Contest teams keep asking us for a line-tracing micro robot car they can race without building it themselves. We'd make each one to order, about two a year, and sell it for around €2,500. We're a small precision-mechanics shop. There's no money for moulds or dies, and one fitter builds the whole car.

It runs indoors on a dry track 300 mm wide, following a white line through tight corners and over 10° slopes with sharp edges at top and bottom. I want 2.5 m/s on the straights and 7 m/s² off the start. It should turn on a 250 mm radius, measured at the middle of the rear axle, and get from straight ahead to its tightest turn in 0.3 s. It has to notice a slope as it reaches it, and count distance in steps of 1 mm or finer even when the driven wheels slip. It starts by itself when the gate opens; the gate's bar hangs 120 mm above the track. The class prescribes an H8/3048 processor and eight AA rechargeable cells, 9.6 V. Allow for 40 W and 12 minutes a charge.

With the wheels straight, keep it under 250 mm wide. The class allows 150 mm of height, and our carrying case takes 650 mm of length. Ready to race it mustn't weigh more than 1.2 kg. These cars do leave the track, so any wheel should take twice the car's weight at its outer edge without anything bending. If something does break, the team should be able to change a motor or an axle in ten minutes between heats.

# The design

**What the track asks for**

I size everything at the mass limit of 1.2 kg, a weight of 11.8 N.
- Start: 1.2 kg × 7 m/s² = 8.4 N at the treads.
- Slope: 11.8 N × sin 10° = 2.0 N.
- Knock: 24 N on the outer edge of one tread.

**1. Six small motors instead of one large one**

One motor driving all wheels needs a differential and jointed shafts to the steered wheels. I put the motors at the wheels. The price points to ordinary 260-size brushed can motors, 6.9 mN·m at stall.

- One motor per wheel gives about 6.6 N in all, which is too little.
- Two at each rear wheel (5:1, 40 mm wheel) and one at each front wheel (4.5:1, 36 mm wheel) give 2 × 3.3 + 2 × 1.6 = 9.8 N, with 5% lost in the gears.

Both ends have the same tread speed, since 40/5 = 36/4.5. At 9,400 rpm that is 3.9 m/s. With 1.4 mN·m of running load on each motor I expect about 3.1 m/s.

The rear motors sit 16.5 mm from the axle, above and behind it, with 2.4 mm between their cans. Opposite motors leave 35 mm between their terminals for leads and the tail. Brass pinions run on acetal gears, module 0.5.

**2. Wide wheels on short fixed axles**

The treads are 51 mm wide, silicone over foam. Each drum turns on two 4 × 9 × 4 mm flanged bearings. The outer one lies under the middle of the tread, so the normal load passes almost straight into it. The 4 mm axle is tempered alloy steel; the knock puts 24 N × 53.5 mm / 6.2 mm³ = 207 MPa in it, against at least 650 MPa at yield.

The motor plates are 2 mm aluminium, bent to form a foot. The foot is the weak section:
- Rear, across the screw and dowel holes: 24 N × 68 mm / 12.8 mm³ = 128 MPa.
- Front, where the foot is only 16 mm wide: 24 N × 62.5 mm / 10.7 mm³ = 140 MPa, against about 190 MPa at yield.

**3. The whole front axle steers**

Separate steering knuckles would each have to carry a motor on a pivot of their own, and the line sensors would need steering as well. A carrier that turns on one upright pivot takes motors, wheels and sensors round together. The price is that the motor leads and the sensor ribbon must cross the pivot with slack.

With a 180 mm wheelbase and 40° of lock, the radius is 180 / tan 40° = 215 mm. Rubber pads in the chassis nose end the travel.

The 5 mm pivot runs in two bearings 14.7 mm apart. The knock gives 24 N × 107 mm = 2.6 N·m, or 175 N on each bearing and about 210 MPa in the shaft, which is of the axles' steel.

**4. Two gearmotors on one sector**

I take the boom and sensor bar as 80 g, all 0.3 m out, and add 0.001 kg·m² for axle and wheels. That makes 0.0082 kg·m². Turning 40° in 0.3 s, half speeding up and half braking, needs 31 rad/s², or 0.25 N·m, plus tyre scrub.

One coreless gearmotor gives about 0.48 N·m at stall and less once it turns, which leaves little reserve. Two give 0.95 N·m at 57:1 overall. This is the one place where I pay for coreless motors.

**5. How far ahead to look**

The sensor bar lies 288 to 321 mm ahead of the pivot. At 2.5 m/s, 0.3 m is 0.12 s of warning. Half the reach would halve that. A 450 mm reach would make the car too long for its case and more than double the boom's inertia.

The boom is 1.5 mm polycarbonate, with a grooved 4 mm panel stiffening its root.

**6. A boom that follows the slope**

A rigid boom would dig in at the foot of a slope and lift off at the crest. This one hinges on a 2 mm pin and slides on felt, with 15° of travel each way. A flag on the hinge rises clear of a small reflective sensor when the track climbs. The hinge strip also ties the two front motor plates together.

**7. Cells low, but clear of the crest**

Two layers of four cells would put their centre about 7 mm higher. Instead all eight lie side by side, nested on four chassis rails, with their centres 18 mm above the track.

A sharp 10° crest rises 7.9 mm midway between the axles, and 7.5 mm at the battery strap. The chassis underside is at 10 mm and the strap at 9 mm, so 1.5 mm is left there.

**8. Distance from a wheel that isn't driven**

Driven wheels slip, so an encoder there would miscount. A sprung 18 mm roller trails behind, with 100 pulses a turn: 56.5 mm / 100 = 0.57 mm.

**9. Seeing the gate**

The gate sensor stands on a bent aluminium mast with its lens centred 119.5 mm up. The mast is fixed to the steering bridge, so it looks straight ahead whatever the steering does.

**10. Power and boards**

40 W for 0.2 h is 8 Wh; the pack holds 9.6 V × 2 Ah = 19 Wh. The lower board has five motor bridges, one for each wheel and one for the steering, each with a resettable fuse. Bridges, fuses and the bar's line sensors aren't in the model yet. The processor board stacks on top. The class prescribes the H8/3048, so that board is laid out round it: a 100-pin flat pack, 16 mm square over its leads, soldered where no plug or screw is in its way. With everything stalled the car draws 8.5 A, behind a 10 A fuse. The battery plug has three ways with the middle one empty, so it finds no circuit on a motor socket.

**Making two a year**

- Chassis, bridge, carrier, motor plates, mast and brass hinge parts: laser-cut sheet, bent or curled where needed. The motor plates' axle and motor holes are made in a jig after bending, so the axle's height over the foot doesn't depend on the bend.
- Riser and tail post: milled aluminium.
- Axles, pivot, housing, spacers and drums: turned from bar.
- Gears and pinions: hobbed.
- Boom, panel and small clear plates: routed polycarbonate.
- Bought: motors, bearings, sensors, processor, cells, plugs, standoffs, screws.

No piece needs a mould or die.

**Putting it together**

1. Press dowels into the chassis; cement in the stop pads; fit the tail.
2. Bolt down the rear plates, then add motors and wheels.
3. Join pivot, hub, carrier and sector; lower the steering head over the pivot and lock its nut.
4. Fit the steering potentiometer, front drives and hinge strip; bolt the bridge to its riser.
5. Pin on the boom; add the mast.
6. Stack the boards, slide in the pack from the left, strap it, plug in.

For service, a wheel comes off with one nut, and its axle with a second. A motor then needs two screws and leaves through a slot in its plate with its pinion still on.

**Check against the brief**

- Width, wheels straight: met, 216 mm. At full lock the sensor bar swings well outside this.
- Height: met, 137 mm.
- Length: met, 547 mm.
- Mass: about 920 g by estimate; to be weighed.
- 2.5 m/s: 3.1 m/s calculated; to be tested.
- 7 m/s²: missed at 1.2 kg. Less 2.0 N of running load, the 9.8 N gives 6.5 m/s² on full voltage (8.5 at 920 g), before spinning up rotors and wheels. The gear ratios must rise; to be tested for grip and with a part-used pack.
- Turning radius: met, 215 mm.
- Full lock in 0.3 s: stall torque is 3.8 times the inertia load, but falls as the motors speed up; to be tested.
- 10° slopes: 1.5 mm clear at the strap on a crest, and only 0.8 mm under the front corners of the front motor plates at a slope's foot, before sag and tyre squash; to be tested. If the plates touch, their lower edges must be cut higher.
- Noticing a slope: to be tested.
- Following the line: not shown; the line sensors have to be placed, then tried in tight corners.
- Distance steps: met, 0.57 mm.
- Gate at 120 mm: lens height met; detection to be tested.
- Processor and cells: met, an H8/3048 on the upper board and eight AA cells.
- 12 minutes at 40 W: met on capacity, 8 of 19 Wh.
- Twice the weight on a wheel: to be tested. The motor plates, the pivot and the axle journals pass by calculation, with the front foot at 140 of 190 MPa; the axles' M3 ends, the drums, the front carrier, the bridge and the chassis, which is down to four 6 × 2 mm rails under the cells, aren't worked out and must be before release.
- Ten-minute repair: to be tested; a motor's leads are soldered to it, and if that takes too long each motor needs a plug right beside it.
- Price: not costed; parts and hours have to be added up against €2,500. Can motors, sheet parts, and one type of bearing and axle for all four wheels serve it.

Trade-offs I accept:
- A harder tumble bends a front plate at about 32 N on the tread's edge, unless the hinge strip helps.
- Hinge play lets the sensor bar move about 1 mm sideways.
- The front wheel gears run only 4 mm above the track.
- There are no seals against dust.
- The steering holds its angle only while powered.

design.py (build123d, millimetres) builds the pieces and their assembly, and ends with product, the parts list, where each made piece names the folder of its shop programs. Its other words: bodies: what moves as one, the first standing still; joins: how the copies of a body hold; joints: a tree, each at 0 in the pose drawn; stops: copies that meet at the end of a range; couples: gears, screws, belts and cables; rolls: how it runs on the floor; springs: their two ends; cables: drawn only; order: each copy with the way it comes from, and how far; show: about six seconds of the product at work; along: threaded on before the wire is fixed; in_place: wound, tied or threaded where it sits; yearly: how many are made in a year; spec: the ratings, loads, sizes and flows of such a product; drives: what moves each axis; tolerances: datums, sizes and fits that matter, by piece. Part 1 of 3:

FILE: design.py
"""Line-tracing micro robot car: four driven wheels, a steered front axle and a long sensor boom.

Car frame: x forward from the rear axle, y to the left, z up from the track. Front frame: the same, from the steering pivot.
Wheel frame: z outward along the axle, from the outer face of the motor plate.
"""

import math

from build123d import *


# ---- Axes
WHEELBASE = 180
STEER_POSE = -12
STEER_RANGE = 40  # each way
PITCH_RANGE = 15  # boom, each way
SIDES = (-1, 1)  # right, left

# ---- Shop standards
LEAD = 0.3  # lead-in chamfer
PRESS, LIGHT_PRESS, PIVOT_PRESS, PLASTIC_PRESS = 0.02, 0.01, 0.015, 0.03  # interference on a pin or motor shaft; on a bearing in metal; on the pivot's foot; on a bearing in plastic
SLIP, JOURNAL_PLAY, END_PLAY = 0.02, 0.015, 0.1  # play of a spigot; of a journal in a bearing; behind the second flange of a pair of bearings
CLEAR = {2: 2.4, 2.5: 2.9, 2.6: 2.9, 3: 3.4}  # clearance holes
PITCH = {2: 0.4, 2.5: 0.45, 2.6: 0.45, 3: 0.5, 4: 0.7}
NUT = {2: (4, 1.6), 3: (5.5, 2.4), 4: (7, 3.2), 6: (8, 1.6)}  # across flats, height; M6 is a panel nut
LOCK_NUT = {2: (3.6, 2.2), 3: (5.2, 4)}  # nylon insert: diameter, height in all
RELIEF_D, RELIEF_W = {3: 2.3, 4: 3}, 1.1  # behind a thread
SUNK_HEAD, COUNTERSINK = (5.5, 1.65), 6  # M3 to ISO 7046: diameter and height; its countersink in the chassis
DOWEL, FLAT = 2, 0.4  # locating pins; depth of a set screw's flat

# ---- Gears: teeth and profile shift
MODULE, BACKLASH = 0.5, 0.06  # backlash of each gear
REAR_PINION, REAR_GEAR = (11, 0.4), (55, -0.4)
FRONT_PINION, FRONT_GEAR = (12, 0.4), (54, -0.4)
STEER_PINION, SECTOR = (40, 0), (120, 0)
DRIVE_CENTRES = MODULE * (REAR_PINION[0] + REAR_GEAR[0]) / 2
STEER_CENTRES = MODULE * (STEER_PINION[0] + SECTOR[0]) / 2

# ---- Drive motor, 260 size: boss, shaft and holes to its maker's drawing
MOTOR_D, MOTOR_L = 23.8, 26.9
MOTOR_BOSS, MOTOR_SHAFT, MOTOR_TAIL = (6.15, 1.7), (2, 8.6), (8.5, 2)  # diameter, length
MOTOR_HOLES, MOTOR_HOLE_DEPTH, MOTOR_SCREW = 11.5, 2.5, (2.6, 4)
TERMINALS, TERMINAL_L = 18.5, 3
BELL_D, BELL_T = 22.8, 1.5
CAN_LEAD, CAN_BEAD = 3.2, 3  # a capacitor between terminal and can: half its span, and how far its bead lies inward
REAR_MOTOR_ANGLES, FRONT_MOTOR_ANGLE = (68, 173), 14  # above the forward direction, about the axle

# ---- Wheels, in the wheel frame
REAR_D, FRONT_D, TYRE_W = 40, 36, 51
TREAD_T, CUSHION_T, DRUM_WALL = 0.5, 2, 1.5
WHEEL_GAP = 7.5
WHEEL_BEARING, WHEEL_FLANGE = (4, 9, 4), (10.3, 1)  # F684ZZ
RING_T, SPACER_COLLAR, COLLAR_L = 0.6, 2, 2  # wall of a bearing's inner ring; width of the collar that centres a spacer; axle collar
SPIGOT_D, SPIGOT_L = 13, 1.5
SEAT_START, SEAT_END = WHEEL_GAP - SPIGOT_L, 34  # the outer bearing lies under the middle of the tread
INNER_BEARING, OUTER_BEARING = SEAT_START - WHEEL_FLANGE[1], SEAT_END + END_PLAY + WHEEL_FLANGE[1]  # their outside faces
DRUM_HUB_D, SPOKE_W, SPOKE_FILLET = 13.2, 4.6, 3.4
GEAR_FROM, GEAR_W, GEAR_HUB_D, GEAR_BORE = 3, 3, 24, 11
GEAR_SCREW_R, GEAR_SCREWS, GEAR_THREAD = 9, 3, 6.5
PINION_W, PINION_BORE = 4, MOTOR_SHAFT[0] - PRESS
AXLE_HEX, AXLE_HEX_L, AXLE_PILOT, AXLE_IN, AXLE_OUT = 8, 2, (4, 1.2), 6.5, 42

# ---- Motor plates
PLATE_T, PLATE_BEND, PLATE_LOBE = 2, 2, 12
BOSS_HOLE = 6.2
SHAFT_SLOT, FRONT_SLOT_ANGLE = (2, 2.6), 55  # start and width: a motor comes out through it with its pinion on
REAR_PLATE_Y, FRONT_PLATE_Y = 47.5, 46.5  # inner faces
REAR_FOOT, REAR_FOOT_Y = (-2, 28), 36
REAR_FOOT_SCREWS, REAR_FOOT_DOWELS = [(7.5, 40), (18.5, 40)], [(1.5, 40), (24.5, 40)]
FRONT_FOOT, FRONT_FOOT_Y, FRONT_FOOT_Z = (-13, 3), 29, 7.5
FRONT_FOOT_SCREWS, FRONT_FOOT_DOWELS = [(-1.5, 33), (-8.5, 40.5)], [(-10, 32), (0, 41.5)]
FRONT_PLATE_BACK = [(-3, 26), (FRONT_FOOT[0], 12.5)]  # it passes the steering pinion at full lock
FRONT_PLATE_BOTTOM, FRONT_TAB_Y = 8, 18

# ---- Chassis, cells and boards
CHASSIS_Z, CHASSIS_T = 10, 2  # a sharp 10 degree crest rises 7.9 between the axles
DECK = CHASSIS_Z + CHASSIS_T
CELL_D, CELLS, PACK_L, PACK_X = 14.5, 8, 52, 64
RAIL_W, PACK_PLAY = 6, 0.3  # each of four rails lies in the hollow between two cells
PACK_Z = DECK + math.sqrt(CELL_D ** 2 - (CELL_D - RAIL_W) ** 2) / 2
STRAP_X, STRAP_W, STRAP_T = 67, 12, 1
CHASSIS_SIDE = 3 * CELL_D + RAIL_W / 2
CHASSIS_OUTLINE = [(-10, 17), (-4, 23), (-4, 49), (28, 49), (32, CHASSIS_SIDE), (99, CHASSIS_SIDE), (129, 16)]
CHASSIS_WINDOWS = [((20, 0), 22, 50), ((106, 0), 18, 38)]
BOARD_T, BOARD_HOLE, VH_PIN_HOLE = 1.6, 3.2, 1.7
LOWER_STANDOFF, UPPER_STANDOFF, STANDOFF_AF, NYLON_THREAD = 18, 14, 5, 8
DRIVER_Z = DECK + LOWER_STANDOFF
DRIVER_TOP = DRIVER_Z + BOARD_T
CONTROLLER_Z = DRIVER_TOP + UPPER_STANDOFF
CONTROLLER_TOP = CONTROLLER_Z + BOARD_T
DRIVER_OUTLINE = [(18.5, 41), (26, 52), (44, 56), (94, 56), (113, 37)]
CONTROLLER_X, CONTROLLER_SIZE = 83, (60, 70)
REAR_POSTS = [(23, s * 32) for s in SIDES]
MIDDLE_POSTS = [(57, s * 31) for s in SIDES]
FRONT_POSTS = [(109, s * 31) for s in SIDES]
VH, XH = (3.96, 7.9, 8.5, 9, 16), (2.5, 4.9, 5.8, 7, 10)  # JST series: pitch, length for two pins, depth, socket and mated height
PLUG_GRIP = 0.06
MOTOR_SOCKETS = [(24, y, 90) for y in (-21, -10.5, 0, 10.5, 21)]  # x, y, turn: rear right, front right, steering, front left, rear left
BATTERY_SOCKET = (86, 51.5, 0)  # three ways with the middle one empty: its plug finds no circuit on a motor socket
ENCODER_SOCKET, POT_SOCKET, LINK_SOCKET = (51.7, -41.5, 90), (58.8, -41.5, 90), (73, -39.5, 0)
SUPPLY_SOCKET, GATE_SOCKET, RIBBON_SOCKET = (91, 14, 0), (85, 22, 0), (106, 14, 90)
SLOPE_PADS = [(89 + 3 * k, -31) for k in range(3)]
PROCESSOR, PROCESSOR_SIZE = (76, -8, 0), (14, 2.7, 16)  # x, y, turn; body, its height, and width over the leads
STACKER, STACKER_PINS = (83, 30.5, 0), 15
TOGGLES = [(59, 46.5, 0), (97, 40.5, 0)]  # logic, motors
REGULATOR = (27.5, 44, -45)
SINK_W, SINK_DEPTH, SINK_H, SINK_T, SINK_SCREW_Z = 13, 6, 19, 1.2, 16

# ---- Steering head, in the car frame; the bridge and all on it have their origin on the pivot
RISER_X, RISER_SIZE, RISER_BOLT_Y, RISER_DOWEL_Y, RISER_BORE = 126, (10, 30, 12), 7, 12, 6.5  # dowels and bore
BRIDGE_Z, BRIDGE_T = DECK + RISER_SIZE[2], 3
BRIDGE_TOP = BRIDGE_Z + BRIDGE_T
BRIDGE_NOSE_R, BRIDGE_EAR_R, BRIDGE_FILLET = 15, 10, 4
BRIDGE_SLOT = (-46, -18, 9)  # from, to, width
GEARMOTOR_ANGLES = (203, 157)
GEARMOTOR_D, GEARHEAD_L, GEARMOTOR_L = 16, 19, 44
GEARMOTOR_BOSS, GEARMOTOR_SHAFT, GEARMOTOR_HOLES = (7, 1.5), (3, 13), 13
STEER_PINION_Z, STEER_PINION_W, STEER_PINION_HUB, SET_SCREW_DROP = 17.8, 3, (10, 4.5), 2.2
PIVOT_BEARING, PIVOT_FLANGE = (5, 11, 4), (12.6, 0.8)  # MF115ZZ
HOUSING_D, HOUSING_BELOW, HOUSING_ABOVE, FLANGE_D, FLANGE_T = 14, 13, 4, 30, 2
FLANGE_SCREW_R, MAST_ANGLES, FLANGE_ANGLES = 12, (-22, 22), (-135, 135)
LOWER_BEARING = BRIDGE_TOP - HOUSING_BELOW - PIVOT_FLANGE[1]
UPPER_BEARING_TOP = BRIDGE_TOP + HOUSING_ABOVE + END_PLAY + PIVOT_FLANGE[1]
COUPLING_D, COUPLING_L, COUPLING_SCREWS = 8, 8.5, (2, 6.5)
COUPLING_Z = UPPER_BEARING_TOP + NUT[4][1] + 0.6  # on the shoulder where the pivot's thread ends

# ---- Front axle, in the front frame
CARRIER_Z, CARRIER_T, CARRIER_BOSS_R = FRONT_FOOT_Z + PLATE_T, 3, 15
HUB_Z, HUB_D, HUB_H, HUB_FLOOR = CARRIER_Z + CARRIER_T, 28, 6, -0.5
HUB_SPIGOT, HUB_BOSS, HUB_BORE, HUB_SCREW_R = (18, 2.8), (12, 7), 15.5, 11.5  # diameter and length of both spigots, and of the boss below
CROSS_PIN_Z = 7.6
PIVOT_Z = HUB_Z + HUB_FLOOR
PIVOT_FOOT_D, PIVOT_COLLAR, PIVOT_TIP, FLAT_FOOT = 6, (8, 0.6), (3, 3.8), 0.5
PIVOT_NECK = UPPER_BEARING_TOP - 0.4 - PIVOT_Z  # where the journal ends, short of the nut
SECTOR_Z, SECTOR_T, SECTOR_EDGE = HUB_Z + HUB_H, 1.5, 2  # height and thickness
SECTOR_WINDOW, SECTOR_WINDOW_R, SECTOR_WINDOW_ANGLES = (18, 10), 20.5, (152, 208)
STOP_Y, STOP_PAD, STOP_FLARE = 30, (7, 15, 3), 1.5  # the carrier meets a rubber pad there: its depth, face and thickness, and its dovetail
STOP_PROUD, STOP_SEAT = 4, (8, 24)  # how far a pad stands out of the chassis; depth and width of the lobe that holds it

# ---- Potentiometer, mast and gate sensor, from the pivot
MAST_STANDOFF, MAST_STUD, MAST_THREAD = 20, 6, 6
MAST_T, MAST_BEND = 2, 2
HOLDER_D, HOLDER_H, HOLDER_FLANGE, HOLDER_ROOF, HOLDER_WINDOW = 16, 20.5, 1, 1.5, 8
HOLDER_Z = BRIDGE_TOP + FLANGE_T
MAST_Z = HOLDER_Z + HOLDER_FLANGE + MAST_STANDOFF
POT_BODY, POT_BUSH, POT_SHAFT = (13, 6), (6, 5), (3, 9.7)  # diameter, length
POT_LUG, POT_LUG_R, POT_PLAY = (1.5, 1.2), 5, 0.1
MAST_W, MAST_FOOT, MAST_ANGLE, MAST_L = 18, (7, 17), 52, 60
MAST_SLOT, MAST_TAPE = (3, 6, 30), (24, 45)  # width, from, to; from, to
EAR, EAR_DEPTH, EAR_SCREWS, EAR_SCREW_DEPTH = (48, 60), 11, (51, 57), 7.5
SENSOR_PLATE_T = 3
GATE_SIZE, GATE_AT, GATE_HOLES, GATE_HOLE_X = (20, 11, 31), (60, 104), 25.4, 6.5
SENSOR_PLATE_OUTLINE = [(50, 85), (56, 79), (63, 79), (71, 104), (71, 137), (62, 137), (62, 100)]

# ---- Boom: its origin is on the hinge pin
HINGE_X, HINGE_Z, HINGE_PIN, LEAF_T, CURL = 45, 21, 2, 1, 285
KNUCKLE_BORE = 2.03  # the moving knuckles are curled tight and reamed, so that the sensor bar doesn't shake sideways
STRIP, STRIP_HALF, STRIP_SCREW_Y = (-14.5, -2.5), 47, (22.5, 37.5)
FIXED_KNUCKLE, MOVING_KNUCKLE = (24, 32), (15.7, 23.7)
TONGUE_W, TONGUE_TAPE = 15, (-11, -2)
LEAF, LEAF_UNDER = (3, 20), KNUCKLE_BORE / 2
LEAF_WINDOWS = [((12.5, 0), 10, 12), ((12.5, -16.25), 10, 7), ((12.5, 16.25), 10, 7)]
FLAG, FLAG_H = (8, 18), 6
SLOPE_SENSOR_AT, SLOPE_SENSOR_SIZE, SLOPE_EAR = (13, -42), (8, 11, 6), 6.5
BOOM_SLOPE, BOOM_T, BOOM_BEND = 5, 1.5, 10
BOOM_UNDER = LEAF_UNDER + LEAF_T
BOOM_OUTLINE = [(3, 32), (105, 27), (160, 20), (222, 20)]
RIB_T, GROOVE_W, GROOVE_DEPTH, GROOVE_PITCH, GROOVES = 4, 5, 3, 6.5, 8
RIB_TOP = BOOM_UNDER + BOOM_T + RIB_T
BOOM_SCREWS = [(12, k * GROOVE_PITCH) for k in (-3.5, -1.5, 1.5, 3.5)]
RIBBON_CORES, RIBBON_PITCH, RIBBON_D, RIBBON_Y = 10, 1.27, 1.2, 8
TAPE_X, TAPE_W, TAPE_T, BAND_X, BAND_W, BAND_T = 46, 10, 0.2, 82, 2, 0.6
TIE_W, MOTOR_TIE, HARNESS_TIE, FRONT_TIE = 2.5, ((37, -2, 50.3), 6.6), ((133, 0.8, 53.7), 15), ((0.5, -36, 27), 3.4)  # centre and bore
SLEEVE_AT, SLEEVE_TURN, SLEEVE_SIZE = (28, 39, 39), 6, (48, 17, 4)

# ---- Sensor bar: its origin is the middle of its rear edge
BAR_X, BAR_SIZE, BAR_T = 288, (33, 140), 1.2
GLIDE_T, GLIDE = 4, (-10, -1)
NOSE_PAD_SIZE, NOSE_PAD_AT = (7, 7, 5), (29.5, 52)  # they meet a ramp before the sensors do
BAR_Z = GLIDE_T + BOOM_T
BAR_HOLES = [(3, s * (16.2 + 5.08 * k)) for s in SIDES for k in range(11)]
BAR_SCREWS = [BAR_HOLES[k] for k in (0, 10, 11, 21)]
BAR_SOCKET = (5.7, 0, -90)
BAR_CARRIER_OUTLINE = [(-42, 20), (-26, 21), (-10, 33), (-10, 73), (7, 73), (7, 9), (1, 9)]
PAD_SIZE, PAD_AT = (14, 9, 1), (-31, 14.5)
BOOM_KNEE = (HINGE_Z + (BOOM_UNDER + BOOM_T + BOOM_BEND) * math.cos(math.radians(BOOM_SLOPE)) - BOOM_T - BOOM_BEND - BAR_Z - PAD_SIZE[2]) / math.sin(math.radians(BOOM_SLOPE))

# ---- Tail, in the car frame
TAIL_PIVOT, TAIL_PIN, TAIL_PIN_PLAY = (-3, DECK + 10), (4, 3), 0.05  # running and pressed diameter
TAIL_STOP_RISE, TAIL_STOP_HOLE, TAIL_DOWEL = 5.5, 4.8, 2.5
TAIL_HUB, TAIL_HUB_TOP, TAIL_CHANNEL, TAIL_SCREW_X = (13, 12), DECK + 19.5, 0.8, 3
TAIL_POST, TAIL_POST_AT, TAIL_POST_TOP, TAIL_POST_THREAD = (12, 10), (-2, 11.2), DECK + 18.5, 4.5
TAIL_POST_SCREWS = [(TAIL_POST_AT[0] + s * 3.5, TAIL_POST_AT[1]) for s in SIDES]
ARM, ARM_W, ARM_T, ARM_Z, ARM_SCREW_X = (-25, 6.5), 9, 2, DECK + 4.5, -20.5
TAIL_PLATE_T, NOTCH_PLAY, NOTCH_R = 4, 0.2, 1.3
TAIL_PLATE_OUTLINE = [(-16, 4.5), (-25, 4.5), (-32, 0), (-46, 0), (-46, -13), (-23, -13), (-16, -4.5)]
ENCODER_AT, ENCODER_SIZE, ENCODER_EARS, ENCODER_SHAFT = (-34.5, -9), (8, 9), 13.6, (2, 7.2)
ENCODER_FLANGE = ARM_Z + ARM_T + TAIL_PLATE_T
ROLLER_D, ROLLER_CORD, ROLLER_RIM, ROLLER_HUB, ROLLER_GAP = 18, 1.5, (16.6, 3.2), (6, 3.5), 0.5
SPRING_D, SPRING_WIRE, SPRING_COILS, SPRING_FREE = 4, 0.35, 5, 8
TAIL_RANGE = math.degrees(2 * math.asin((TAIL_STOP_HOLE - TAIL_DOWEL) / 4 / TAIL_STOP_RISE))

UP = (Align.CENTER, Align.CENTER, Align.MIN)
DOWN = (Align.CENTER, Align.CENTER, Align.MAX)


# ---- Sketches that several pieces share
def polar(r, angle, centre=(0, 0)):
    return centre[0] + r * math.cos(math.radians(angle)), centre[1] + r * math.sin(math.radians(angle))


def both_sides(half):
    """A closed outline from its left half."""
    return [(x, -y) for x, y in half] + half[::-1]


def flat(points, corner=0):
    with BuildSketch() as sketch:
        with BuildLine():
            Polyline(*points, close=True)
        make_face()
        if corner:
            fillet(sketch.vertices(), corner)
    face = sketch.sketch.face()
    return face if face.normal_at().Z > 0 else -face


def span(xs, ys):
    """A rectangle between two x and two y."""
    return flat([(xs[0], ys[0]), (xs[1], ys[0]), (xs[1], ys[1]), (xs[0], ys[1])])


def half_section(corners):
    """The section of a turned piece from (diameter, z) corners; a third number chamfers the corner."""
    spots, points = [Vector(c[0] / 2, c[1]) for c in corners], []
    for k, (corner, spot) in enumerate(zip(corners, spots)):
        beside = (spots[k - 1], spots[(k + 1) % len(spots)])
        points += [spot + (p - spot).normalized() * corner[2] for p in beside] if len(corner) > 2 else [spot]
    return Plane.XZ * flat(points)


def elbow(centre, radius, thickness, start, turn):
    """The section of a bend in sheet."""
    with BuildSketch() as sketch:
        with BuildLine():
            inner, outer = (CenterArc(centre, r, start, turn) for r in (radius, radius + thickness))
            Line(inner @ 0, outer @ 0)
            Line(inner @ 1, outer @ 1)
        make_face()
    return sketch.sketch


def tip_d(gear):
    return MODULE * (gear[0] + 2 + 2 * gear[1])


def tooth_gaps(gear):
    """What the hob takes away: 20 degree involutes, with a tooth on +x."""
    teeth, shift = gear
    pressure, pitch_r, tip = math.radians(20), MODULE * teeth / 2, tip_d(gear) / 2 + 0.05
    base, root = pitch_r * math.cos(pressure), pitch_r - MODULE * (1.25 - shift)
    involute = lambda a: math.tan(a) - a
    half = (MODULE * (math.pi / 2 + 2 * shift * math.tan(pressure)) - BACKLASH) / 2 / pitch_r + involute(pressure)
    flank = lambda r, side: polar(r, side * (180 / teeth - math.degrees(half - involute(math.acos(min(base / r, 1))))))
    low = max(base, root)
    with BuildSketch() as gap:
        with BuildLine():
            for side in SIDES:
                ThreePointArc(flank(low, side), flank((2 * low + tip) / 3, side), flank(tip, side))
                if low > root:
                    Line(flank(root, side), flank(low, side))
            Line(flank(root, -1), flank(root, 1))
            Polyline(flank(tip, -1), (tip + 0.2, 0), flank(tip, 1))
        make_face()
    face = gap.sketch.face()
    face = face if face.normal_at().Z > 0 else -face
    return Sketch([Rot(0, 0, (k + 0.5) * 360 / teeth) * face for k in range(teeth)])


def across(x):
    """A sketch plane at x whose own x and y are the car's y and z."""
    return Plane.YZ.offset(x)


def along(y):
    """A sketch plane at y whose own x and y are the car's x and z; it faces -y."""
    return Plane.XZ.offset(-y)


# ---- Chassis and motor plates
def pairs(points):
    """Points on the right and on the left."""
    return [(x, s * y) for s in SIDES for x, y in points]


RISER_BOLTS, RISER_DOWELS = pairs([(0, RISER_BOLT_Y)]), pairs([(0, RISER_DOWEL_Y)])
SUNK_HOLES = REAR_POSTS + FRONT_POSTS + pairs([(RISER_X, RISER_BOLT_Y)])
CHASSIS_DOWELS = [(p, DOWEL - PRESS) for p in pairs(REAR_FOOT_DOWELS)] + [(p, DOWEL + SLIP) for p in pairs([(RISER_X, RISER_DOWEL_Y)])]
STOPS = [Pos(WHEELBASE, 0) * Rot(0, 0, s * STEER_RANGE) * Pos(FRONT_FOOT[0], s * STOP_Y) for s in SIDES]  # the middle of each pad's face


def stop_pad_plan():
    depth, face, _ = STOP_PAD
    return flat(both_sides([(-depth, face / 2 + STOP_FLARE), (0, face / 2)]))


def make_stop_pad():
    with BuildPart() as pad:
        extrude(stop_pad_plan(), STOP_PAD[2])
    return pad.part


def make_chassis():
    depth, width = STOP_SEAT
    lobe = [(-STOP_PROUD - depth, width / 2), (-STOP_PROUD, width / 2), (-STOP_PROUD, -width / 2)]
    nose = [tuple((STOPS[1] * Pos(corner)).position)[:2] for corner in lobe]
    with BuildPart() as chassis:
        with BuildSketch():
            add(flat(both_sides(CHASSIS_OUTLINE + nose), 3))
            for centre, length, width in CHASSIS_WINDOWS:
                with Locations(centre):
                    RectangleRounded(length, width, 4, mode=Mode.SUBTRACT)
            with Locations((PACK_X, 0)), GridLocations(0, 2 * CELL_D, 1, 3):
                RectangleRounded(PACK_L + 2 * PACK_PLAY, 2 * CELL_D - RAIL_W, 1, mode=Mode.SUBTRACT)
            for stop in STOPS:
                add(stop * stop_pad_plan(), mode=Mode.SUBTRACT)
            holes = [(p, CLEAR[3]) for p in pairs(REAR_FOOT_SCREWS)] + [(p, CLEAR[2]) for p in TAIL_POST_SCREWS] + [((TAIL_SCREW_X, 0), 2)]
            for centre, d in holes + CHASSIS_DOWELS:
                with Locations(centre):
                    Circle(d / 2, mode=Mode.SUBTRACT)
        extrude(amount=CHASSIS_T)
        with Locations(*[Pos(p) * Rot(180, 0, 0) for p in SUNK_HOLES]):
            CounterSinkHole(CLEAR[3] / 2, COUNTERSINK / 2, counter_sink_angle=90)
    return chassis.part


def drive_holes(wheel_d, angles):
    """x, z and diameter of a motor plate's holes for the axle and the motors."""
    axle = (0, wheel_d / 2)
    holes = [(axle, AXLE_PILOT[0])]
    for angle in angles:
        motor = polar(DRIVE_CENTRES, angle, axle)
        holes += [(motor, BOSS_HOLE)] + [(polar(MOTOR_HOLES / 2, angle + s * 90, motor), CLEAR[MOTOR_SCREW[0]]) for s in SIDES]
    return holes


def shaft_slot(motor, angle):
    start, width = SHAFT_SLOT
    return Pos(motor) * Rot(0, 0, angle) * span((start, PLATE_LOBE + 1), (-width / 2, width / 2))


def drilled_plate(blank, holes):
    with BuildPart() as plate:
        add(blank)
        with BuildSketch(Plane.XZ):
            for centre, d in holes:
                with Locations(centre):
                    Circle(d / 2)
        extrude(amount=-PLATE_T, mode=Mode.SUBTRACT)
    return plate.part


def rear_plate_blank():
    knee = DECK + PLATE_T + PLATE_BEND
    upper, lower = (polar(DRIVE_CENTRES, a, (0, REAR_D / 2)) for a in REAR_MOTOR_ANGLES)
    with BuildPart() as plate:
        with BuildSketch(Plane.XZ):
            with Locations(Pos((Vector(upper) + Vector(lower)) / 2)):
                SlotCenterToCenter(math.dist(upper, lower), 2 * PLATE_LOBE, rotation=sum(REAR_MOTOR_ANGLES) / 2 - 90)
            add(flat([(lower[0], knee), (REAR_FOOT[1], knee), (REAR_FOOT[1], knee + 3), (upper[0] + PLATE_LOBE, knee + 7), (upper[0] + PLATE_LOBE, upper[1]), upper, lower]))
            for motor, angle in zip((upper, lower), REAR_MOTOR_ANGLES):
                add(shaft_slot(motor, angle), mode=Mode.SUBTRACT)
        extrude(amount=-PLATE_T)
        extrude(across(REAR_FOOT[0]) * elbow((-PLATE_BEND, knee), PLATE_BEND, PLATE_T, -90, 90), REAR_FOOT[1] - REAR_FOOT[0], dir=(1, 0, 0))
        with BuildSketch(Plane.XY.offset(DECK)) as foot:
            add(span(REAR_FOOT, (REAR_FOOT_Y - REAR_PLATE_Y, -PLATE_BEND)))
            fillet(foot.vertices().group_by(Axis.Y)[0], 2)
            for places, d in ((REAR_FOOT_SCREWS, CLEAR[3]), (REAR_FOOT_DOWELS, DOWEL + SLIP)):
                with Locations(*[(x, y - REAR_PLATE_Y) for x, y in places]):
                    Circle(d / 2, mode=Mode.SUBTRACT)
        extrude(amount=PLATE_T)
    return plate.part


def make_rear_motor_plate_left():
    return drilled_plate(rear_plate_blank(), drive_holes(REAR_D, REAR_MOTOR_ANGLES))


def make_rear_motor_plate_right():
    with BuildPart() as plate:
        add(make_rear_motor_plate_left())
        mirror(about=Plane.XZ, mode=Mode.REPLACE)
    return plate.part


def front_plate_blank():
    knee = FRONT_FOOT_Z + PLATE_T + PLATE_BEND
    tab, tab_top = [HINGE_X + x for x in STRIP], HINGE_Z - HINGE_PIN / 2 - LEAF_T
    shoulder = tab_top - PLATE_T - PLATE_BEND
    motor = polar(DRIVE_CENTRES, FRONT_MOTOR_ANGLE, (0, FRONT_D / 2))
    with BuildPart() as plate:
        with BuildSketch(Plane.XZ):
            with Locations(motor):
                Circle(PLATE_LOBE)
            add(flat([(FRONT_FOOT[0], knee), (FRONT_FOOT[1], knee), (FRONT_FOOT[1], knee + 1), (FRONT_FOOT[1] + 2.5, knee + 1), (FRONT_FOOT[1] + 2.5, FRONT_PLATE_BOTTOM),
                      (tab[1], FRONT_PLATE_BOTTOM), (tab[1], shoulder), (tab[0], shoulder), (tab[0], shoulder - 1), (motor[0], shoulder - 1),
                      polar(PLATE_LOBE, 115, motor), *FRONT_PLATE_BACK]))
            add(shaft_slot(motor, FRONT_SLOT_ANGLE), mode=Mode.SUBTRACT)
        extrude(amount=-PLATE_T)
        flanges = ((FRONT_FOOT, FRONT_FOOT_Y, FRONT_FOOT_Z, knee, -90, FRONT_FOOT_SCREWS),
                   (tab, FRONT_TAB_Y, tab_top - PLATE_T, shoulder, 0, [(sum(tab) / 2, y) for y in STRIP_SCREW_Y]))
        for xs, inner_y, z, bend_z, start, screws in flanges:
            extrude(across(xs[0]) * elbow((-PLATE_BEND, bend_z), PLATE_BEND, PLATE_T, start, 90), xs[1] - xs[0], dir=(1, 0, 0))
            with BuildSketch(Plane.XY.offset(z)) as flange:
                add(span(xs, (inner_y - FRONT_PLATE_Y, -PLATE_BEND)))
                fillet(flange.vertices().group_by(Axis.Y)[0], 2)
                with Locations(*[(x, y - FRONT_PLATE_Y) for x, y in screws]):
                    Circle(CLEAR[3] / 2, mode=Mode.SUBTRACT)
            extrude(amount=PLATE_T)
        with Locations(*[(x, y - FRONT_PLATE_Y, FRONT_FOOT_Z) for x, y in FRONT_FOOT_DOWELS]):
            Cylinder((DOWEL + SLIP) / 2, PLATE_T, align=UP, mode=Mode.SUBTRACT)
    return plate.part


def make_front_motor_plate_left():
    return drilled_plate(front_plate_blank(), drive_holes(FRONT_D, [FRONT_MOTOR_ANGLE]))


def make_front_motor_plate_right():
    with BuildPart() as plate:
        add(make_front_motor_plate_left())
        mirror(about=Plane.XZ, mode=Mode.REPLACE)
    return plate.part


# ---- Wheels
def shoulder_d(bearing):
    """What bears on a bearing's inner ring alone."""
    return bearing[0] + 2 * RING_T


def stub_axle_blank():
    pilot_d, pilot_l = AXLE_PILOT[0] - SLIP, AXLE_PILOT[1]
    corners, shoulder, journal, neck = 2 * AXLE_HEX / math.sqrt(3), shoulder_d(WHEEL_BEARING), WHEEL_BEARING[0] - JOURNAL_PLAY, OUTER_BEARING - LEAD
    with BuildPart() as axle:
        revolve(half_section([(0, -AXLE_IN), (3, -AXLE_IN, 0.4), (3, -pilot_l - RELIEF_W), (RELIEF_D[3], -pilot_l - RELIEF_W), (RELIEF_D[3], -pilot_l), (pilot_d, -pilot_l, 0.2), (pilot_d, 0),
                              (corners, 0), (corners, AXLE_HEX_L), (shoulder, AXLE_HEX_L), (shoulder, INNER_BEARING), (journal, INNER_BEARING),
                              (journal, neck - 0.5), (3, neck), (3, AXLE_OUT, 0.4), (0, AXLE_OUT)]), Axis.Z)
    return axle.part


def make_stub_axle():
    with BuildPart() as axle:
        add(stub_axle_blank())
        with BuildSketch():
            RegularPolygon(AXLE_HEX / 2, 6, major_radius=False)
        extrude(amount=AXLE_OUT, both=True, mode=Mode.INTERSECT)
    return axle.part


def tube(d, bore, length):
    with BuildPart() as piece:
        with BuildSketch():
            Circle(d / 2)
            Circle(bore / 2, mode=Mode.SUBTRACT)
        extrude(amount=length)
    return piece.part


def spacer(bearing, length):
    """Between two inner rings. Its collar keeps it within 0.5 of the axis until the shaft is in, and then runs clear."""
    bore, d, collar = bearing[0] + 0.1, bearing[0] + 1.7, bearing[1] - 1
    low, high = ((length + s * SPACER_COLLAR) / 2 for s in SIDES)
    with BuildPart() as piece:
        revolve(half_section([(bore, 0), (d, 0, 0.2), (d, low), (collar, low, LEAD), (collar, high, LEAD), (d, high), (d, length, 0.2), (bore, length)]), Axis.Z)
    return piece.part


def make_bearing_spacer():
    return spacer(WHEEL_BEARING, OUTER_BEARING - INNER_BEARING - 2 * WHEEL_BEARING[2])


def make_axle_collar():
    return tube(shoulder_d(WHEEL_BEARING), 3.1, COLLAR_L)


GEAR_HOLES = [polar(GEAR_SCREW_R, 90 + k * 360 / GEAR_SCREWS) for k in range(GEAR_SCREWS)]


def drum_bore(wheel_d):
    return wheel_d - 2 * (TREAD_T + CUSHION_T + DRUM_WALL)


def drum_blank(wheel_d):
    bore, end = drum_bore(wheel_d), WHEEL_GAP + TYRE_W
    d, spigot, seat = bore + 2 * DRUM_WALL, SPIGOT_D - 2 * SLIP, WHEEL_BEARING[1] - PLASTIC_PRESS
    with BuildPart() as piece:
        revolve(half_section([(seat, SEAT_START, 0.2), (spigot, SEAT_START, LEAD), (spigot, WHEEL_GAP), (d, WHEEL_GAP, LEAD), (d, end), (bore, end, LEAD),
                              (bore, SEAT_END), (seat, SEAT_END, 0.2)]), Axis.Z)
    return piece.part


def drum_windows(wheel_d):
    """They leave a spoke for each gear screw."""
    with BuildSketch() as windows:
        Circle(drum_bore(wheel_d) / 2)
        Circle(DRUM_HUB_D / 2, mode=Mode.SUBTRACT)
        with PolarLocations(wheel_d / 2, GEAR_SCREWS, 90):
            Rectangle(wheel_d, SPOKE_W, mode=Mode.SUBTRACT)
        fillet(windows.vertices(), SPOKE_FILLET)
    return windows.sketch


def drum(wheel_d):
    with BuildPart() as piece:
        add(drum_blank(wheel_d))
        extrude(Pos(0, 0, WHEEL_GAP) * drum_windows(wheel_d), SEAT_END - WHEEL_GAP, dir=(0, 0, 1), mode=Mode.SUBTRACT)
        with Locations(*[(x, y, WHEEL_GAP) for x, y in GEAR_HOLES]):
            Cylinder(1, GEAR_THREAD, align=UP, mode=Mode.SUBTRACT)
            Cylinder((2 - PITCH[2]) / 2, GEAR_THREAD + 3 * PITCH[2], align=UP, mode=Mode.SUBTRACT)
    return piece.part


def make_rear_drum():
    return drum(REAR_D)


def make_front_drum():
    return drum(FRONT_D)


def make_rear_cushion():
    return tube(REAR_D - 2 * TREAD_T, REAR_D - 2 * (TREAD_T + CUSHION_T), TYRE_W)


def make_front_cushion():
    return tube(FRONT_D - 2 * TREAD_T, FRONT_D - 2 * (TREAD_T + CUSHION_T), TYRE_W)


def make_rear_tyre():
    return tube(REAR_D, REAR_D - 2 * TREAD_T, TYRE_W)


def make_front_tyre():
    return tube(FRONT_D, FRONT_D - 2 * TREAD_T, TYRE_W)


def wheel_gear_blank(gear):
    rim, floor = GEAR_FROM + GEAR_W, SEAT_START - END_PLAY
    with BuildPart() as blank:
        revolve(half_section([(GEAR_BORE, GEAR_FROM), (tip_d(gear), GEAR_FROM), (tip_d(gear), rim), (GEAR_HUB_D, rim), (GEAR_HUB_D, WHEEL_GAP),
                              (SPIGOT_D, WHEEL_GAP, LEAD), (SPIGOT_D, floor), (GEAR_BORE, floor)]), Axis.Z)
        with Locations(*GEAR_HOLES):
            Hole(CLEAR[2] / 2)
    return blank.part


def toothed(blank, gear, z, width):
    with BuildPart() as piece:
        add(blank)
        extrude(Pos(0, 0, z) * tooth_gaps(gear), width, dir=(0, 0, 1), mode=Mode.SUBTRACT)
    return piece.part


def make_rear_gear():
    return toothed(wheel_gear_blank(REAR_GEAR), REAR_GEAR, GEAR_FROM, GEAR_W)


def make_front_gear():
    return toothed(wheel_gear_blank(FRONT_GEAR), FRONT_GEAR, GEAR_FROM, GEAR_W)


def pinion_blank(gear):
    with BuildPart() as blank:
        revolve(half_section([(PINION_BORE, 0, LEAD), (tip_d(gear), 0), (tip_d(gear), PINION_W), (PINION_BORE, PINION_W, LEAD)]), Axis.Z)
    return blank.part


def make_rear_pinion():
    return toothed(pinion_blank(REAR_PINION), REAR_PINION, 0, PINION_W)


def make_front_pinion():
    return toothed(pinion_blank(FRONT_PINION), FRONT_PINION, 0, PINION_W)


# ---- Steering
GEARMOTORS = [polar(STEER_CENTRES, a) for a in GEARMOTOR_ANGLES]
GEARMOTOR_SCREWS = [polar(GEARMOTOR_HOLES / 2, a + s * 90, p) for p, a in zip(GEARMOTORS, GEARMOTOR_ANGLES) for s in SIDES]
MAST_SCREWS = [polar(FLANGE_SCREW_R, a) for a in MAST_ANGLES]
FLANGE_SCREWS = [polar(FLANGE_SCREW_R, a) for a in FLANGE_ANGLES]
HOLDER_DOWEL = polar(FLANGE_SCREW_R, 180)
HUB_SCREWS = [polar(HUB_SCREW_R, 45 + 90 * k) for k in range(4)]


def make_riser():
    with BuildPart() as riser:
        with BuildSketch():
            RectangleRounded(*RISER_SIZE[:2], 2)
        extrude(amount=RISER_SIZE[2])
        Hole(RISER_BORE / 2)
        with Locations(*RISER_BOLTS):
            Hole(CLEAR[3] / 2)
        with Locations(*RISER_DOWELS):
            Hole((DOWEL - PRESS) / 2)
    return riser.part


def make_bridge():
    foot = RISER_X - WHEELBASE
    rear = foot - RISER_SIZE[0] / 2
    with BuildPart() as bridge:
        with BuildSketch() as plan:
            add(span((rear, 0), (-BRIDGE_NOSE_R, BRIDGE_NOSE_R)))
            Circle(BRIDGE_NOSE_R)
            with Locations(*GEARMOTORS):
                Circle(BRIDGE_EAR_R)
            fillet(plan.vertices().filter_by_position(Axis.X, rear - 1, -1), BRIDGE_FILLET)
            with Locations((sum(BRIDGE_SLOT[:2]) / 2, 0)):
                SlotOverall(BRIDGE_SLOT[1] - BRIDGE_SLOT[0], BRIDGE_SLOT[2], mode=Mode.SUBTRACT)
        extrude(amount=BRIDGE_T)
        Hole(HOUSING_D / 2)
        with Locations(*GEARMOTORS):
            Hole(GEARMOTOR_BOSS[0] / 2)
        with Locations(*GEARMOTOR_SCREWS):
            Hole(CLEAR[2] / 2)
        with Locations(*MAST_SCREWS, *FLANGE_SCREWS):
            Hole(3 / 2)
        with Locations(HOLDER_DOWEL):
            Hole((DOWEL - PRESS) / 2)
        with Locations((foot, 0)):
            with Locations(*RISER_BOLTS):
                Hole(CLEAR[3] / 2)
            with Locations(*RISER_DOWELS):
                Hole((DOWEL + SLIP) / 2)
    return bridge.part


def pivot_housing_blank():
    d, seat = HOUSING_D - SLIP, PIVOT_BEARING[1] - LIGHT_PRESS
    with BuildPart() as housing:
        revolve(half_section([(seat, -HOUSING_BELOW, 0.2), (d, -HOUSING_BELOW, LEAD), (d, 0), (FLANGE_D, 0), (FLANGE_D, FLANGE_T, LEAD), (d, FLANGE_T),
                              (d, HOUSING_ABOVE, LEAD), (seat, HOUSING_ABOVE, 0.2)]), Axis.Z)
    return housing.part


def make_pivot_housing():
    with BuildPart() as housing:
        add(pivot_housing_blank())
        with Locations(*MAST_SCREWS, *FLANGE_SCREWS):
            Hole(CLEAR[3] / 2)
        with Locations(HOLDER_DOWEL):
            Hole(CLEAR[2] / 2)
    return housing.part


def pivot_shaft_blank():
    foot, journal, shoulder, tip = PIVOT_FOOT_D + PIVOT_PRESS, PIVOT_BEARING[0] - JOURNAL_PLAY, shoulder_d(PIVOT_BEARING), PIVOT_TIP[0] - SLIP
    bottom, seat, neck, end = -HUB_FLOOR - HUB_BOSS[1], LOWER_BEARING - PIVOT_Z, PIVOT_NECK, COUPLING_Z - PIVOT_Z
    with BuildPart() as shaft:
        revolve(half_section([(0, bottom), (foot, bottom, LEAD), (foot, 0), (PIVOT_COLLAR[0], 0), (PIVOT_COLLAR[0], PIVOT_COLLAR[1]), (shoulder, PIVOT_COLLAR[1]),
                              (shoulder, seat), (journal, seat), (journal, neck - 0.5), (4, neck), (RELIEF_D[4], neck), (RELIEF_D[4], neck + RELIEF_W), (4, neck + RELIEF_W),
                              (4, end, 0.2), (tip, end), (tip, end + PIVOT_TIP[1], LEAD), (0, end + PIVOT_TIP[1])]), Axis.Z)
    return shaft.part


def make_pivot_shaft():
    with BuildPart() as shaft:
        add(pivot_shaft_blank())
        with Locations((PIVOT_TIP[0] / 2 - FLAT, 0, COUPLING_Z - PIVOT_Z + FLAT_FOOT)):
            Box(1, *PIVOT_TIP, align=(Align.MIN, Align.CENTER, Align.MIN), mode=Mode.SUBTRACT)
        with Locations(Pos(0, 0, CROSS_PIN_Z - PIVOT_Z) * Rot(0, 90, 0)):
            Hole((DOWEL - LIGHT_PRESS) / 2)
    return shaft.part


def make_pivot_spacer():
    return spacer(PIVOT_BEARING, UPPER_BEARING_TOP - LOWER_BEARING - 2 * PIVOT_BEARING[2])


def steering_hub_blank():
    spigot, reach, (boss, depth) = HUB_SPIGOT[0] - SLIP, HUB_SPIGOT[1], HUB_BOSS
    with BuildPart() as hub:
        revolve(half_section([(PIVOT_FOOT_D, -depth), (boss, -depth, LEAD), (boss, -reach), (spigot, -reach, LEAD), (spigot, 0), (HUB_D, 0, LEAD), (HUB_D, HUB_H, LEAD), (spigot, HUB_H),
                              (spigot, HUB_H + reach, LEAD), (HUB_BORE, HUB_H + reach, LEAD), (HUB_BORE, HUB_FLOOR), (PIVOT_FOOT_D, HUB_FLOOR, LEAD)]), Axis.Z)
    return hub.part


def make_steering_hub():
    with BuildPart() as hub:
        add(steering_hub_blank())
        with Locations(*HUB_SCREWS):
            Hole(CLEAR[2.5] / 2)
        with Locations(Pos(0, 0, CROSS_PIN_Z - HUB_Z) * Rot(0, 90, 0)):
            Hole((DOWEL - LIGHT_PRESS) / 2)
    return hub.part


def sector_blank():
    r = tip_d(SECTOR) / 2
    with BuildPart() as blank:
        with BuildSketch() as plan:
            Circle(r)
            add(span((SECTOR_EDGE, r), (-r, r)), mode=Mode.SUBTRACT)
            Circle(CARRIER_BOSS_R)
            fillet(plan.vertices().filter_by(lambda v: abs(v.X - SECTOR_EDGE) < 0.01 and abs(v.Y) < r - 1), 4)
            for angle in SECTOR_WINDOW_ANGLES:
                with Locations(polar(SECTOR_WINDOW_R, angle)):
                    SlotOverall(*SECTOR_WINDOW, rotation=angle + 90, mode=Mode.SUBTRACT)
        extrude(amount=SECTOR_T)
        Hole(HUB_SPIGOT[0] / 2)
        with Locations(*HUB_SCREWS):
            Hole(CLEAR[2.5] / 2)
    return blank.part


def make_steering_sector():
    return toothed(sector_blank(), SECTOR, 0, SECTOR_T)


def steering_pinion_blank():
    bore, (hub_d, hub_l) = GEARMOTOR_SHAFT[0] + SLIP, STEER_PINION_HUB
    with BuildPart() as blank:
        revolve(half_section([(bore, -hub_l), (hub_d, -hub_l, LEAD), (hub_d, 0), (tip_d(STEER_PINION), 0), (tip_d(STEER_PINION), STEER_PINION_W), (bore, STEER_PINION_W, LEAD)]), Axis.Z)
        with Locations(Pos(0, 0, -SET_SCREW_DROP) * Rot(0, 90, 0)):
            Cylinder(1, hub_d, align=UP, mode=Mode.SUBTRACT)
    return blank.part


def make_steering_pinion():
    return toothed(steering_pinion_blank(), STEER_PINION, 0, STEER_PINION_W)


def make_coupling():
    with BuildPart() as coupling:
        revolve(half_section([(PIVOT_TIP[0], 0), (COUPLING_D, 0, LEAD), (COUPLING_D, COUPLING_L, LEAD), (POT_SHAFT[0], COUPLING_L, LEAD)]), Axis.Z)
        with Locations(*[Pos(0, 0, z) * Rot(0, 90, 0) for z in COUPLING_SCREWS]):
            Cylinder(1, COUPLING_D, align=UP, mode=Mode.SUBTRACT)
    return coupling.part


def make_front_carrier():
    half = FRONT_PLATE_Y - PLATE_BEND
    with BuildPart() as carrier:
        with BuildSketch() as plan:
            add(span(FRONT_FOOT, (-half, half)))
            Circle(CARRIER_BOSS_R)
            fillet(plan.vertices().filter_by(lambda v: 1 < abs(v.Y) < half - 1), 4)
            fillet(plan.vertices().filter_by(lambda v: abs(v.Y) > half - 1), 2)
        extrude(amount=CARRIER_T)
        Hole(HUB_SPIGOT[0] / 2)
        with Locations(*HUB_SCREWS):
            Hole(2.5 / 2)
        with Locations(*pairs(FRONT_FOOT_SCREWS)):
            Hole(3 / 2)
        with Locations(*pairs(FRONT_FOOT_DOWELS)):
            Hole((DOWEL - PRESS) / 2)
    return carrier.part


# ---- Mast
MAST_KNEE = polar(MAST_BEND + MAST_T, MAST_ANGLE - 90, (MAST_FOOT[1], MAST_BEND + MAST_T))
MAST_SLOPE = Pos(MAST_KNEE[0], 0, MAST_KNEE[1]) * Rot(0, -MAST_ANGLE, 0)  # underside of the leaning part: x runs up it
EAR_INSIDE = -SENSOR_PLATE_T - GATE_SIZE[1] / 2
GATE_SCREWS = [(GATE_AT[0] + GATE_HOLE_X, GATE_AT[1] + (GATE_SIZE[2] + s * GATE_HOLES) / 2) for s in SIDES]
EAR_HOLES = [(p.X, p.Z + MAST_Z) for p in ((MAST_SLOPE * Pos(s, 0, -EAR_SCREW_DEPTH)).position for s in EAR_SCREWS)]


HOLDER_WINDOW_Z = COUPLING_Z + COUPLING_L / 2 - HOLDER_Z


def holder_blank():
    bush, ceiling = POT_BUSH[0] + POT_PLAY, HOLDER_H - HOLDER_ROOF
    with BuildPart() as holder:
        revolve(half_section([(HOUSING_D, 0, LEAD), (FLANGE_D, 0), (FLANGE_D, HOLDER_FLANGE), (HOLDER_D, HOLDER_FLANGE), (HOLDER_D, HOLDER_H, LEAD),
                              (bush, HOLDER_H), (bush, ceiling), (HOUSING_D, ceiling)]), Axis.Z)
    return holder.part


def make_potentiometer_holder():
    """The pivot housing centres it and a dowel clocks it. A key reaches the coupling through its window."""
    with BuildPart() as holder:
        add(holder_blank())
        with Locations(*MAST_SCREWS, *FLANGE_SCREWS):
            Hole(CLEAR[3] / 2)
        with Locations(HOLDER_DOWEL):
            Hole((DOWEL + SLIP) / 2)
        with Locations((POT_LUG_R, 0)):
            Hole((POT_LUG[0] + POT_PLAY) / 2)
        with Locations(Pos(0, 0, HOLDER_WINDOW_Z) * Rot(90, 0, 0)):
            Hole(HOLDER_WINDOW / 2)
    return holder.part


def make_mast():
    half, knee = MAST_W / 2, EAR_INSIDE + MAST_BEND
    with BuildPart() as mast:
        with BuildSketch() as foot:
            add(span(MAST_FOOT, (-half, half)))
            fillet(foot.vertices().group_by(Axis.X)[0], 2)
            with Locations(*MAST_SCREWS):
                Circle(CLEAR[3] / 2, mode=Mode.SUBTRACT)
        extrude(amount=MAST_T)
        extrude(Plane.XZ * elbow((MAST_FOOT[1], MAST_BEND + MAST_T), MAST_BEND, MAST_T, -90, MAST_ANGLE), half, both=True)
        with BuildSketch(Plane(MAST_SLOPE)):
            add(flat([(0, -half), (EAR[0] - 2, -half), (EAR[0] - 2, knee + 1), (EAR[0], knee + 1), (EAR[0], knee), (MAST_L, knee), (MAST_L, half), (0, half)]))
            with Locations((sum(MAST_SLOT[1:]) / 2, 0)):
                SlotOverall(MAST_SLOT[2] - MAST_SLOT[1], MAST_SLOT[0], mode=Mode.SUBTRACT)
        extrude(amount=MAST_T)
        extrude(MAST_SLOPE * (across(EAR[0]) * elbow((knee, -MAST_BEND), MAST_BEND, MAST_T, 90, 90)), EAR[1] - EAR[0], dir=Plane(MAST_SLOPE).x_dir)
        with BuildSketch(Plane(MAST_SLOPE * along(EAR_INSIDE).location)) as ear:
            add(span(EAR, (-EAR_DEPTH, -MAST_BEND)))
            fillet(ear.vertices().group_by(Axis.Y)[0], 2)
            with Locations(*[(s, -EAR_SCREW_DEPTH) for s in EAR_SCREWS]):
                Circle(CLEAR[2] / 2, mode=Mode.SUBTRACT)
        extrude(amount=MAST_T)
    return mast.part


def make_sensor_plate():
    with BuildPart() as plate:
        extrude(flat(SENSOR_PLATE_OUTLINE, 2), SENSOR_PLATE_T)
        with Locations(*EAR_HOLES):
            Hole(CLEAR[2] / 2)
        with Locations(*GATE_SCREWS):
            Hole(CLEAR[3] / 2)
    return plate.part


# ---- Boom
STRIP_SCREWS = [(sum(STRIP) / 2, s * y) for s in SIDES for y in STRIP_SCREW_Y]
SLOPE_SCREW = (SLOPE_SENSOR_AT[0] + SLOPE_EAR, SLOPE_SENSOR_AT[1])


def make_hinge_strip():
    """The fixed leaf. Its tongue stops the boom's fall."""
    pin_r, fall = HINGE_PIN / 2, math.radians(PITCH_RANGE + BOOM_SLOPE)
    tongue = (LEAF_UNDER + pin_r * math.cos(fall)) / math.sin(fall)
    arm_y, arm_w = SLOPE_SENSOR_AT[1], SLOPE_SENSOR_SIZE[1] - 4
    with BuildPart() as strip:
        with BuildSketch(Plane.XY.offset(-pin_r - LEAF_T)) as plan:
            add(span(STRIP, (-STRIP_HALF, STRIP_HALF)))
            add(span((STRIP[1], SLOPE_SCREW[0] + 3.5), (arm_y - arm_w / 2, arm_y + arm_w / 2)))
            fillet(plan.vertices().filter_by(lambda v: abs(v.Y) == STRIP_HALF or v.X > 0), 1)
            add(span((STRIP[1], tongue), (-TONGUE_W / 2, TONGUE_W / 2)))
            for s in SIDES:
                add(span((STRIP[1], 0), [s * y for y in FIXED_KNUCKLE]))
            with Locations(*STRIP_SCREWS):
                Circle(CLEAR[3] / 2, mode=Mode.SUBTRACT)
            with Locations(SLOPE_SCREW):
                Circle(CLEAR[2] / 2, mode=Mode.SUBTRACT)
        extrude(amount=LEAF_T)
        for s in SIDES:
            extrude(along(s * FIXED_KNUCKLE[0]) * elbow((0, 0), pin_r, LEAF_T, -90, CURL), FIXED_KNUCKLE[1] - FIXED_KNUCKLE[0], dir=(0, s, 0))
    return strip.part

def make_hinge_leaf():
    """The moving leaf. Its tongue stops the boom's rise, and its flag stands before the slope sensor."""
    rise, half = math.radians(PITCH_RANGE - BOOM_SLOPE), BOOM_OUTLINE[0][1]
    tongue = (HINGE_PIN / 2 + LEAF_UNDER * math.cos(rise)) / math.sin(rise)
    knee = (-half - 1, BOOM_UNDER + LEAF_T)
    with BuildPart() as leaf:
        with BuildSketch(Plane.XY.offset(LEAF_UNDER)) as plan:
            add(span(LEAF, (-half, half)))
            fillet(plan.vertices(), 1)
            add(span((-tongue, LEAF[0]), (-TONGUE_W / 2, TONGUE_W / 2)))
            add(span(FLAG, (knee[0], -half)))
            for s in SIDES:
                add(span((0, LEAF[0]), [s * y for y in MOVING_KNUCKLE]))
            with Locations(*BOOM_SCREWS):
                Circle(CLEAR[2] / 2, mode=Mode.SUBTRACT)
            for centre, length, width in LEAF_WINDOWS:
                with Locations(centre):
                    RectangleRounded(length, width, 2, mode=Mode.SUBTRACT)
        extrude(amount=LEAF_T)
        for s in SIDES:
            extrude(along(s * MOVING_KNUCKLE[0]) * elbow((0, 0), LEAF_UNDER, LEAF_T, 90, CURL), MOVING_KNUCKLE[1] - MOVING_KNUCKLE[0], dir=(0, s, 0))
        for section in (elbow(knee, LEAF_T, LEAF_T, 180, 90), span((knee[0] - 2 * LEAF_T, knee[0] - LEAF_T), (knee[1], LEAF_UNDER + FLAG_H))):
            extrude(across(FLAG[0]) * section, FLAG[1] - FLAG[0], dir=(1, 0, 0))
    return leaf.part


def make_hinge_pin():
    with BuildPart() as pin:
        Cylinder(HINGE_PIN / 2, 2 * FIXED_KNUCKLE[1])
        chamfer(pin.edges().filter_by(GeomType.CIRCLE), LEAD)
    return pin.part


def boom_plan():
    with BuildSketch() as plan:
        add(flat(both_sides(BOOM_OUTLINE)))
        fillet(plan.vertices().group_by(Axis.X)[-1], 2)
    return plan.sketch


def boom_sheet(margin):
    """The sheet with its tip bent up, larger than the boom by a margin."""
    (root, half), tip, centre = BOOM_OUTLINE[0], BOOM_OUTLINE[-1][0], (BOOM_KNEE, BOOM_UNDER + BOOM_T + BOOM_BEND)
    toe = polar(BOOM_BEND + BOOM_T, BOOM_SLOPE - 90, centre)
    with BuildPart() as sheet:
        with BuildSketch(Plane.XZ):
            add(span((root - margin, BOOM_KNEE), (BOOM_UNDER, BOOM_UNDER + BOOM_T)))
            add(elbow(centre, BOOM_BEND, BOOM_T, -90, BOOM_SLOPE))
            add(Pos(toe) * Rot(0, 0, BOOM_SLOPE) * span((0, tip + margin - toe[0]), (0, BOOM_T)))
        extrude(amount=half + margin, both=True)
    return sheet.part


def make_boom():
    with BuildPart() as boom:
        add(boom_sheet(1))
        extrude(boom_plan(), BOOM_BEND, mode=Mode.INTERSECT)
        with Locations(*BOOM_SCREWS):
            Hole(CLEAR[2] / 2)
    return boom.part


def make_rib_panel():
    (root, _), (end, _) = BOOM_OUTLINE[:2]
    with BuildPart() as panel:
        extrude(flat(both_sides(BOOM_OUTLINE[:2])), RIB_T)
        with Locations(((root + end) / 2, 0, RIB_T)), GridLocations(0, GROOVE_PITCH, 1, GROOVES):
            Box(end - root, GROOVE_W, GROOVE_DEPTH, align=DOWN, mode=Mode.SUBTRACT)
        with Locations(*BOOM_SCREWS):
            Hole(CLEAR[2] / 2)
    return panel.part


def make_bar_carrier():
    with BuildPart() as carrier:
        extrude(flat(both_sides(BAR_CARRIER_OUTLINE), 1.5), BOOM_T)
        with Locations(*BAR_SCREWS):
            Hole(CLEAR[2] / 2)
    return carrier.part


def make_tape_pad():
    with BuildPart() as pad:
        with BuildSketch():
            RectangleRounded(*PAD_SIZE[:2], 1)
        extrude(amount=PAD_SIZE[2])
    return pad.part


def make_glide_strip():
    with BuildPart() as strip:
        with BuildSketch():
            RectangleRounded(GLIDE[1] - GLIDE[0], 2 * BAR_CARRIER_OUTLINE[3][1], 1.5)
        extrude(amount=GLIDE_T)
    return strip.part


def make_nose_pad():
    with BuildPart() as pad:
        with BuildSketch():
            RectangleRounded(*NOSE_PAD_SIZE[:2], 1.5)
        extrude(amount=NOSE_PAD_SIZE[2])
    return pad.part


# ---- Tail
TAIL_STOP = (TAIL_PIVOT[0], TAIL_PIVOT[1] + TAIL_STOP_RISE)
TAIL_POST_FACE = TAIL_POST_AT[1] - TAIL_POST[1] / 2
ENCODER_SCREWS = [(ENCODER_AT[0] + s * ENCODER_EARS / 2, ENCODER_AT[1]) for s in SIDES]


def make_tail_post():
    with BuildPart() as post:
        with BuildSketch(Plane.XY.offset(DECK)):
            with Locations(TAIL_POST_AT):
                RectangleRounded(*TAIL_POST, 1)
        extrude(amount=TAIL_POST_TOP - DECK)
        for (x, z), d in ((TAIL_PIVOT, TAIL_PIN[1]), (TAIL_STOP, TAIL_DOWEL - PRESS)):
            with Locations(Pos(x, 0, z) * Rot(90, 0, 0)):
                Hole(d / 2)
        with Locations(*[(x, y, DECK) for x, y in TAIL_POST_SCREWS]):
            Cylinder(1, TAIL_POST_THREAD, align=UP, mode=Mode.SUBTRACT)
            Cylinder((2 - PITCH[2]) / 2, TAIL_POST_THREAD + 3 * PITCH[2], align=UP, mode=Mode.SUBTRACT)
    return post.part


def make_tail_hub():
    seat = ARM_Z + ARM_T
    with BuildPart() as hub:
        with BuildSketch(Plane.XY.offset(seat - TAIL_CHANNEL)):
            RectangleRounded(*TAIL_HUB, 1)
        extrude(amount=TAIL_HUB_TOP - seat + TAIL_CHANNEL)
        with Locations((0, 0, seat)):
            Box(TAIL_HUB[0], ARM_W + 0.2, TAIL_CHANNEL, align=DOWN, mode=Mode.SUBTRACT)
        with Locations((TAIL_SCREW_X, 0, TAIL_HUB_TOP)):
            Hole(CLEAR[2] / 2)
        for (x, z), d in ((TAIL_PIVOT, TAIL_PIN[0]), (TAIL_STOP, TAIL_STOP_HOLE)):
            with Locations(Pos(x, 0, z) * Rot(90, 0, 0)):
                Hole(d / 2)
    return hub.part


def make_tail_pin():
    running, pressed, head = TAIL_PIN[0] - TAIL_PIN_PLAY, TAIL_PIN[1] + PRESS, 2 * TAIL_POST_FACE
    with BuildPart() as pin:
        revolve(half_section([(0, -6), (pressed, -6, LEAD), (pressed, 0), (running, 0, 0.2), (running, head), (5.5, head), (5.5, head + 1.2, LEAD), (0, head + 1.2)]), Axis.Z)
    return pin.part


def make_tail_arm():
    with BuildPart() as arm:
        extrude(flat(both_sides([(x, ARM_W / 2) for x in ARM]), 1.5), ARM_T)
        with Locations((TAIL_SCREW_X, 0)):
            Hole(2 / 2)
        with Locations((ARM_SCREW_X, 0)):
            Hole(CLEAR[3] / 2)
    return arm.part


def make_tail_plate():
    with BuildPart() as plate:
        with BuildSketch():
            add(flat(TAIL_PLATE_OUTLINE, 2))
            with Locations(ENCODER_AT):
                RectangleRounded(ENCODER_SIZE[0] + 2 * NOTCH_PLAY, ENCODER_SIZE[1] + 2 * NOTCH_R, NOTCH_R, mode=Mode.SUBTRACT)
        extrude(amount=TAIL_PLATE_T)
        with Locations((ARM_SCREW_X, 0)):
            Hole(CLEAR[3] / 2)
        with Locations(*ENCODER_SCREWS):
            Hole(2 / 2)
    return plate.part


ROLLER_GROOVE = (ROLLER_D - 2 * ROLLER_CORD, 1.6)  # diameter and width
ROLLER_SCREW_Z = ROLLER_RIM[1] + ROLLER_HUB[1] / 2


def make_tail_roller():
    (rim_d, rim_w), (root, groove), (hub_d, hub_l), bore = ROLLER_RIM, ROLLER_GROOVE, ROLLER_HUB, ENCODER_SHAFT[0] + SLIP
    land = (rim_w - groove) / 2
    with BuildPart() as roller:
        revolve(half_section([(bore, 0, LEAD), (rim_d, 0), (rim_d, land), (root, land), (root, land + groove), (rim_d, land + groove), (rim_d, rim_w),
                              (hub_d, rim_w), (hub_d, rim_w + hub_l, 0.2), (bore, rim_w + hub_l)]), Axis.Z)
        with Locations(Pos(0, 0, ROLLER_SCREW_Z) * Rot(0, 90, 0)):
            Cylinder(1, hub_d, align=UP, mode=Mode.SUBTRACT)
    return roller.part


def make_tail_spring():
    return tube(SPRING_D, SPRING_D - 2 * SPRING_WIRE, ARM_Z - DECK)


# ---- Boards
def make_driver_board():
    with BuildPart() as board:
        extrude(flat(both_sides(DRIVER_OUTLINE)), BOARD_T)
        with Locations(*REAR_POSTS, *MIDDLE_POSTS, *FRONT_POSTS):
            Hole(BOARD_HOLE / 2)
        pins = [(spot, pin_xs(VH, 2)) for spot in MOTOR_SOCKETS] + [(BATTERY_SOCKET, pin_xs(VH, 3)[::2])]
        with Locations(*[polar(x, spot[2], spot) for spot, xs in pins for x in xs]):
            Hole(VH_PIN_HOLE / 2)
    return board.part
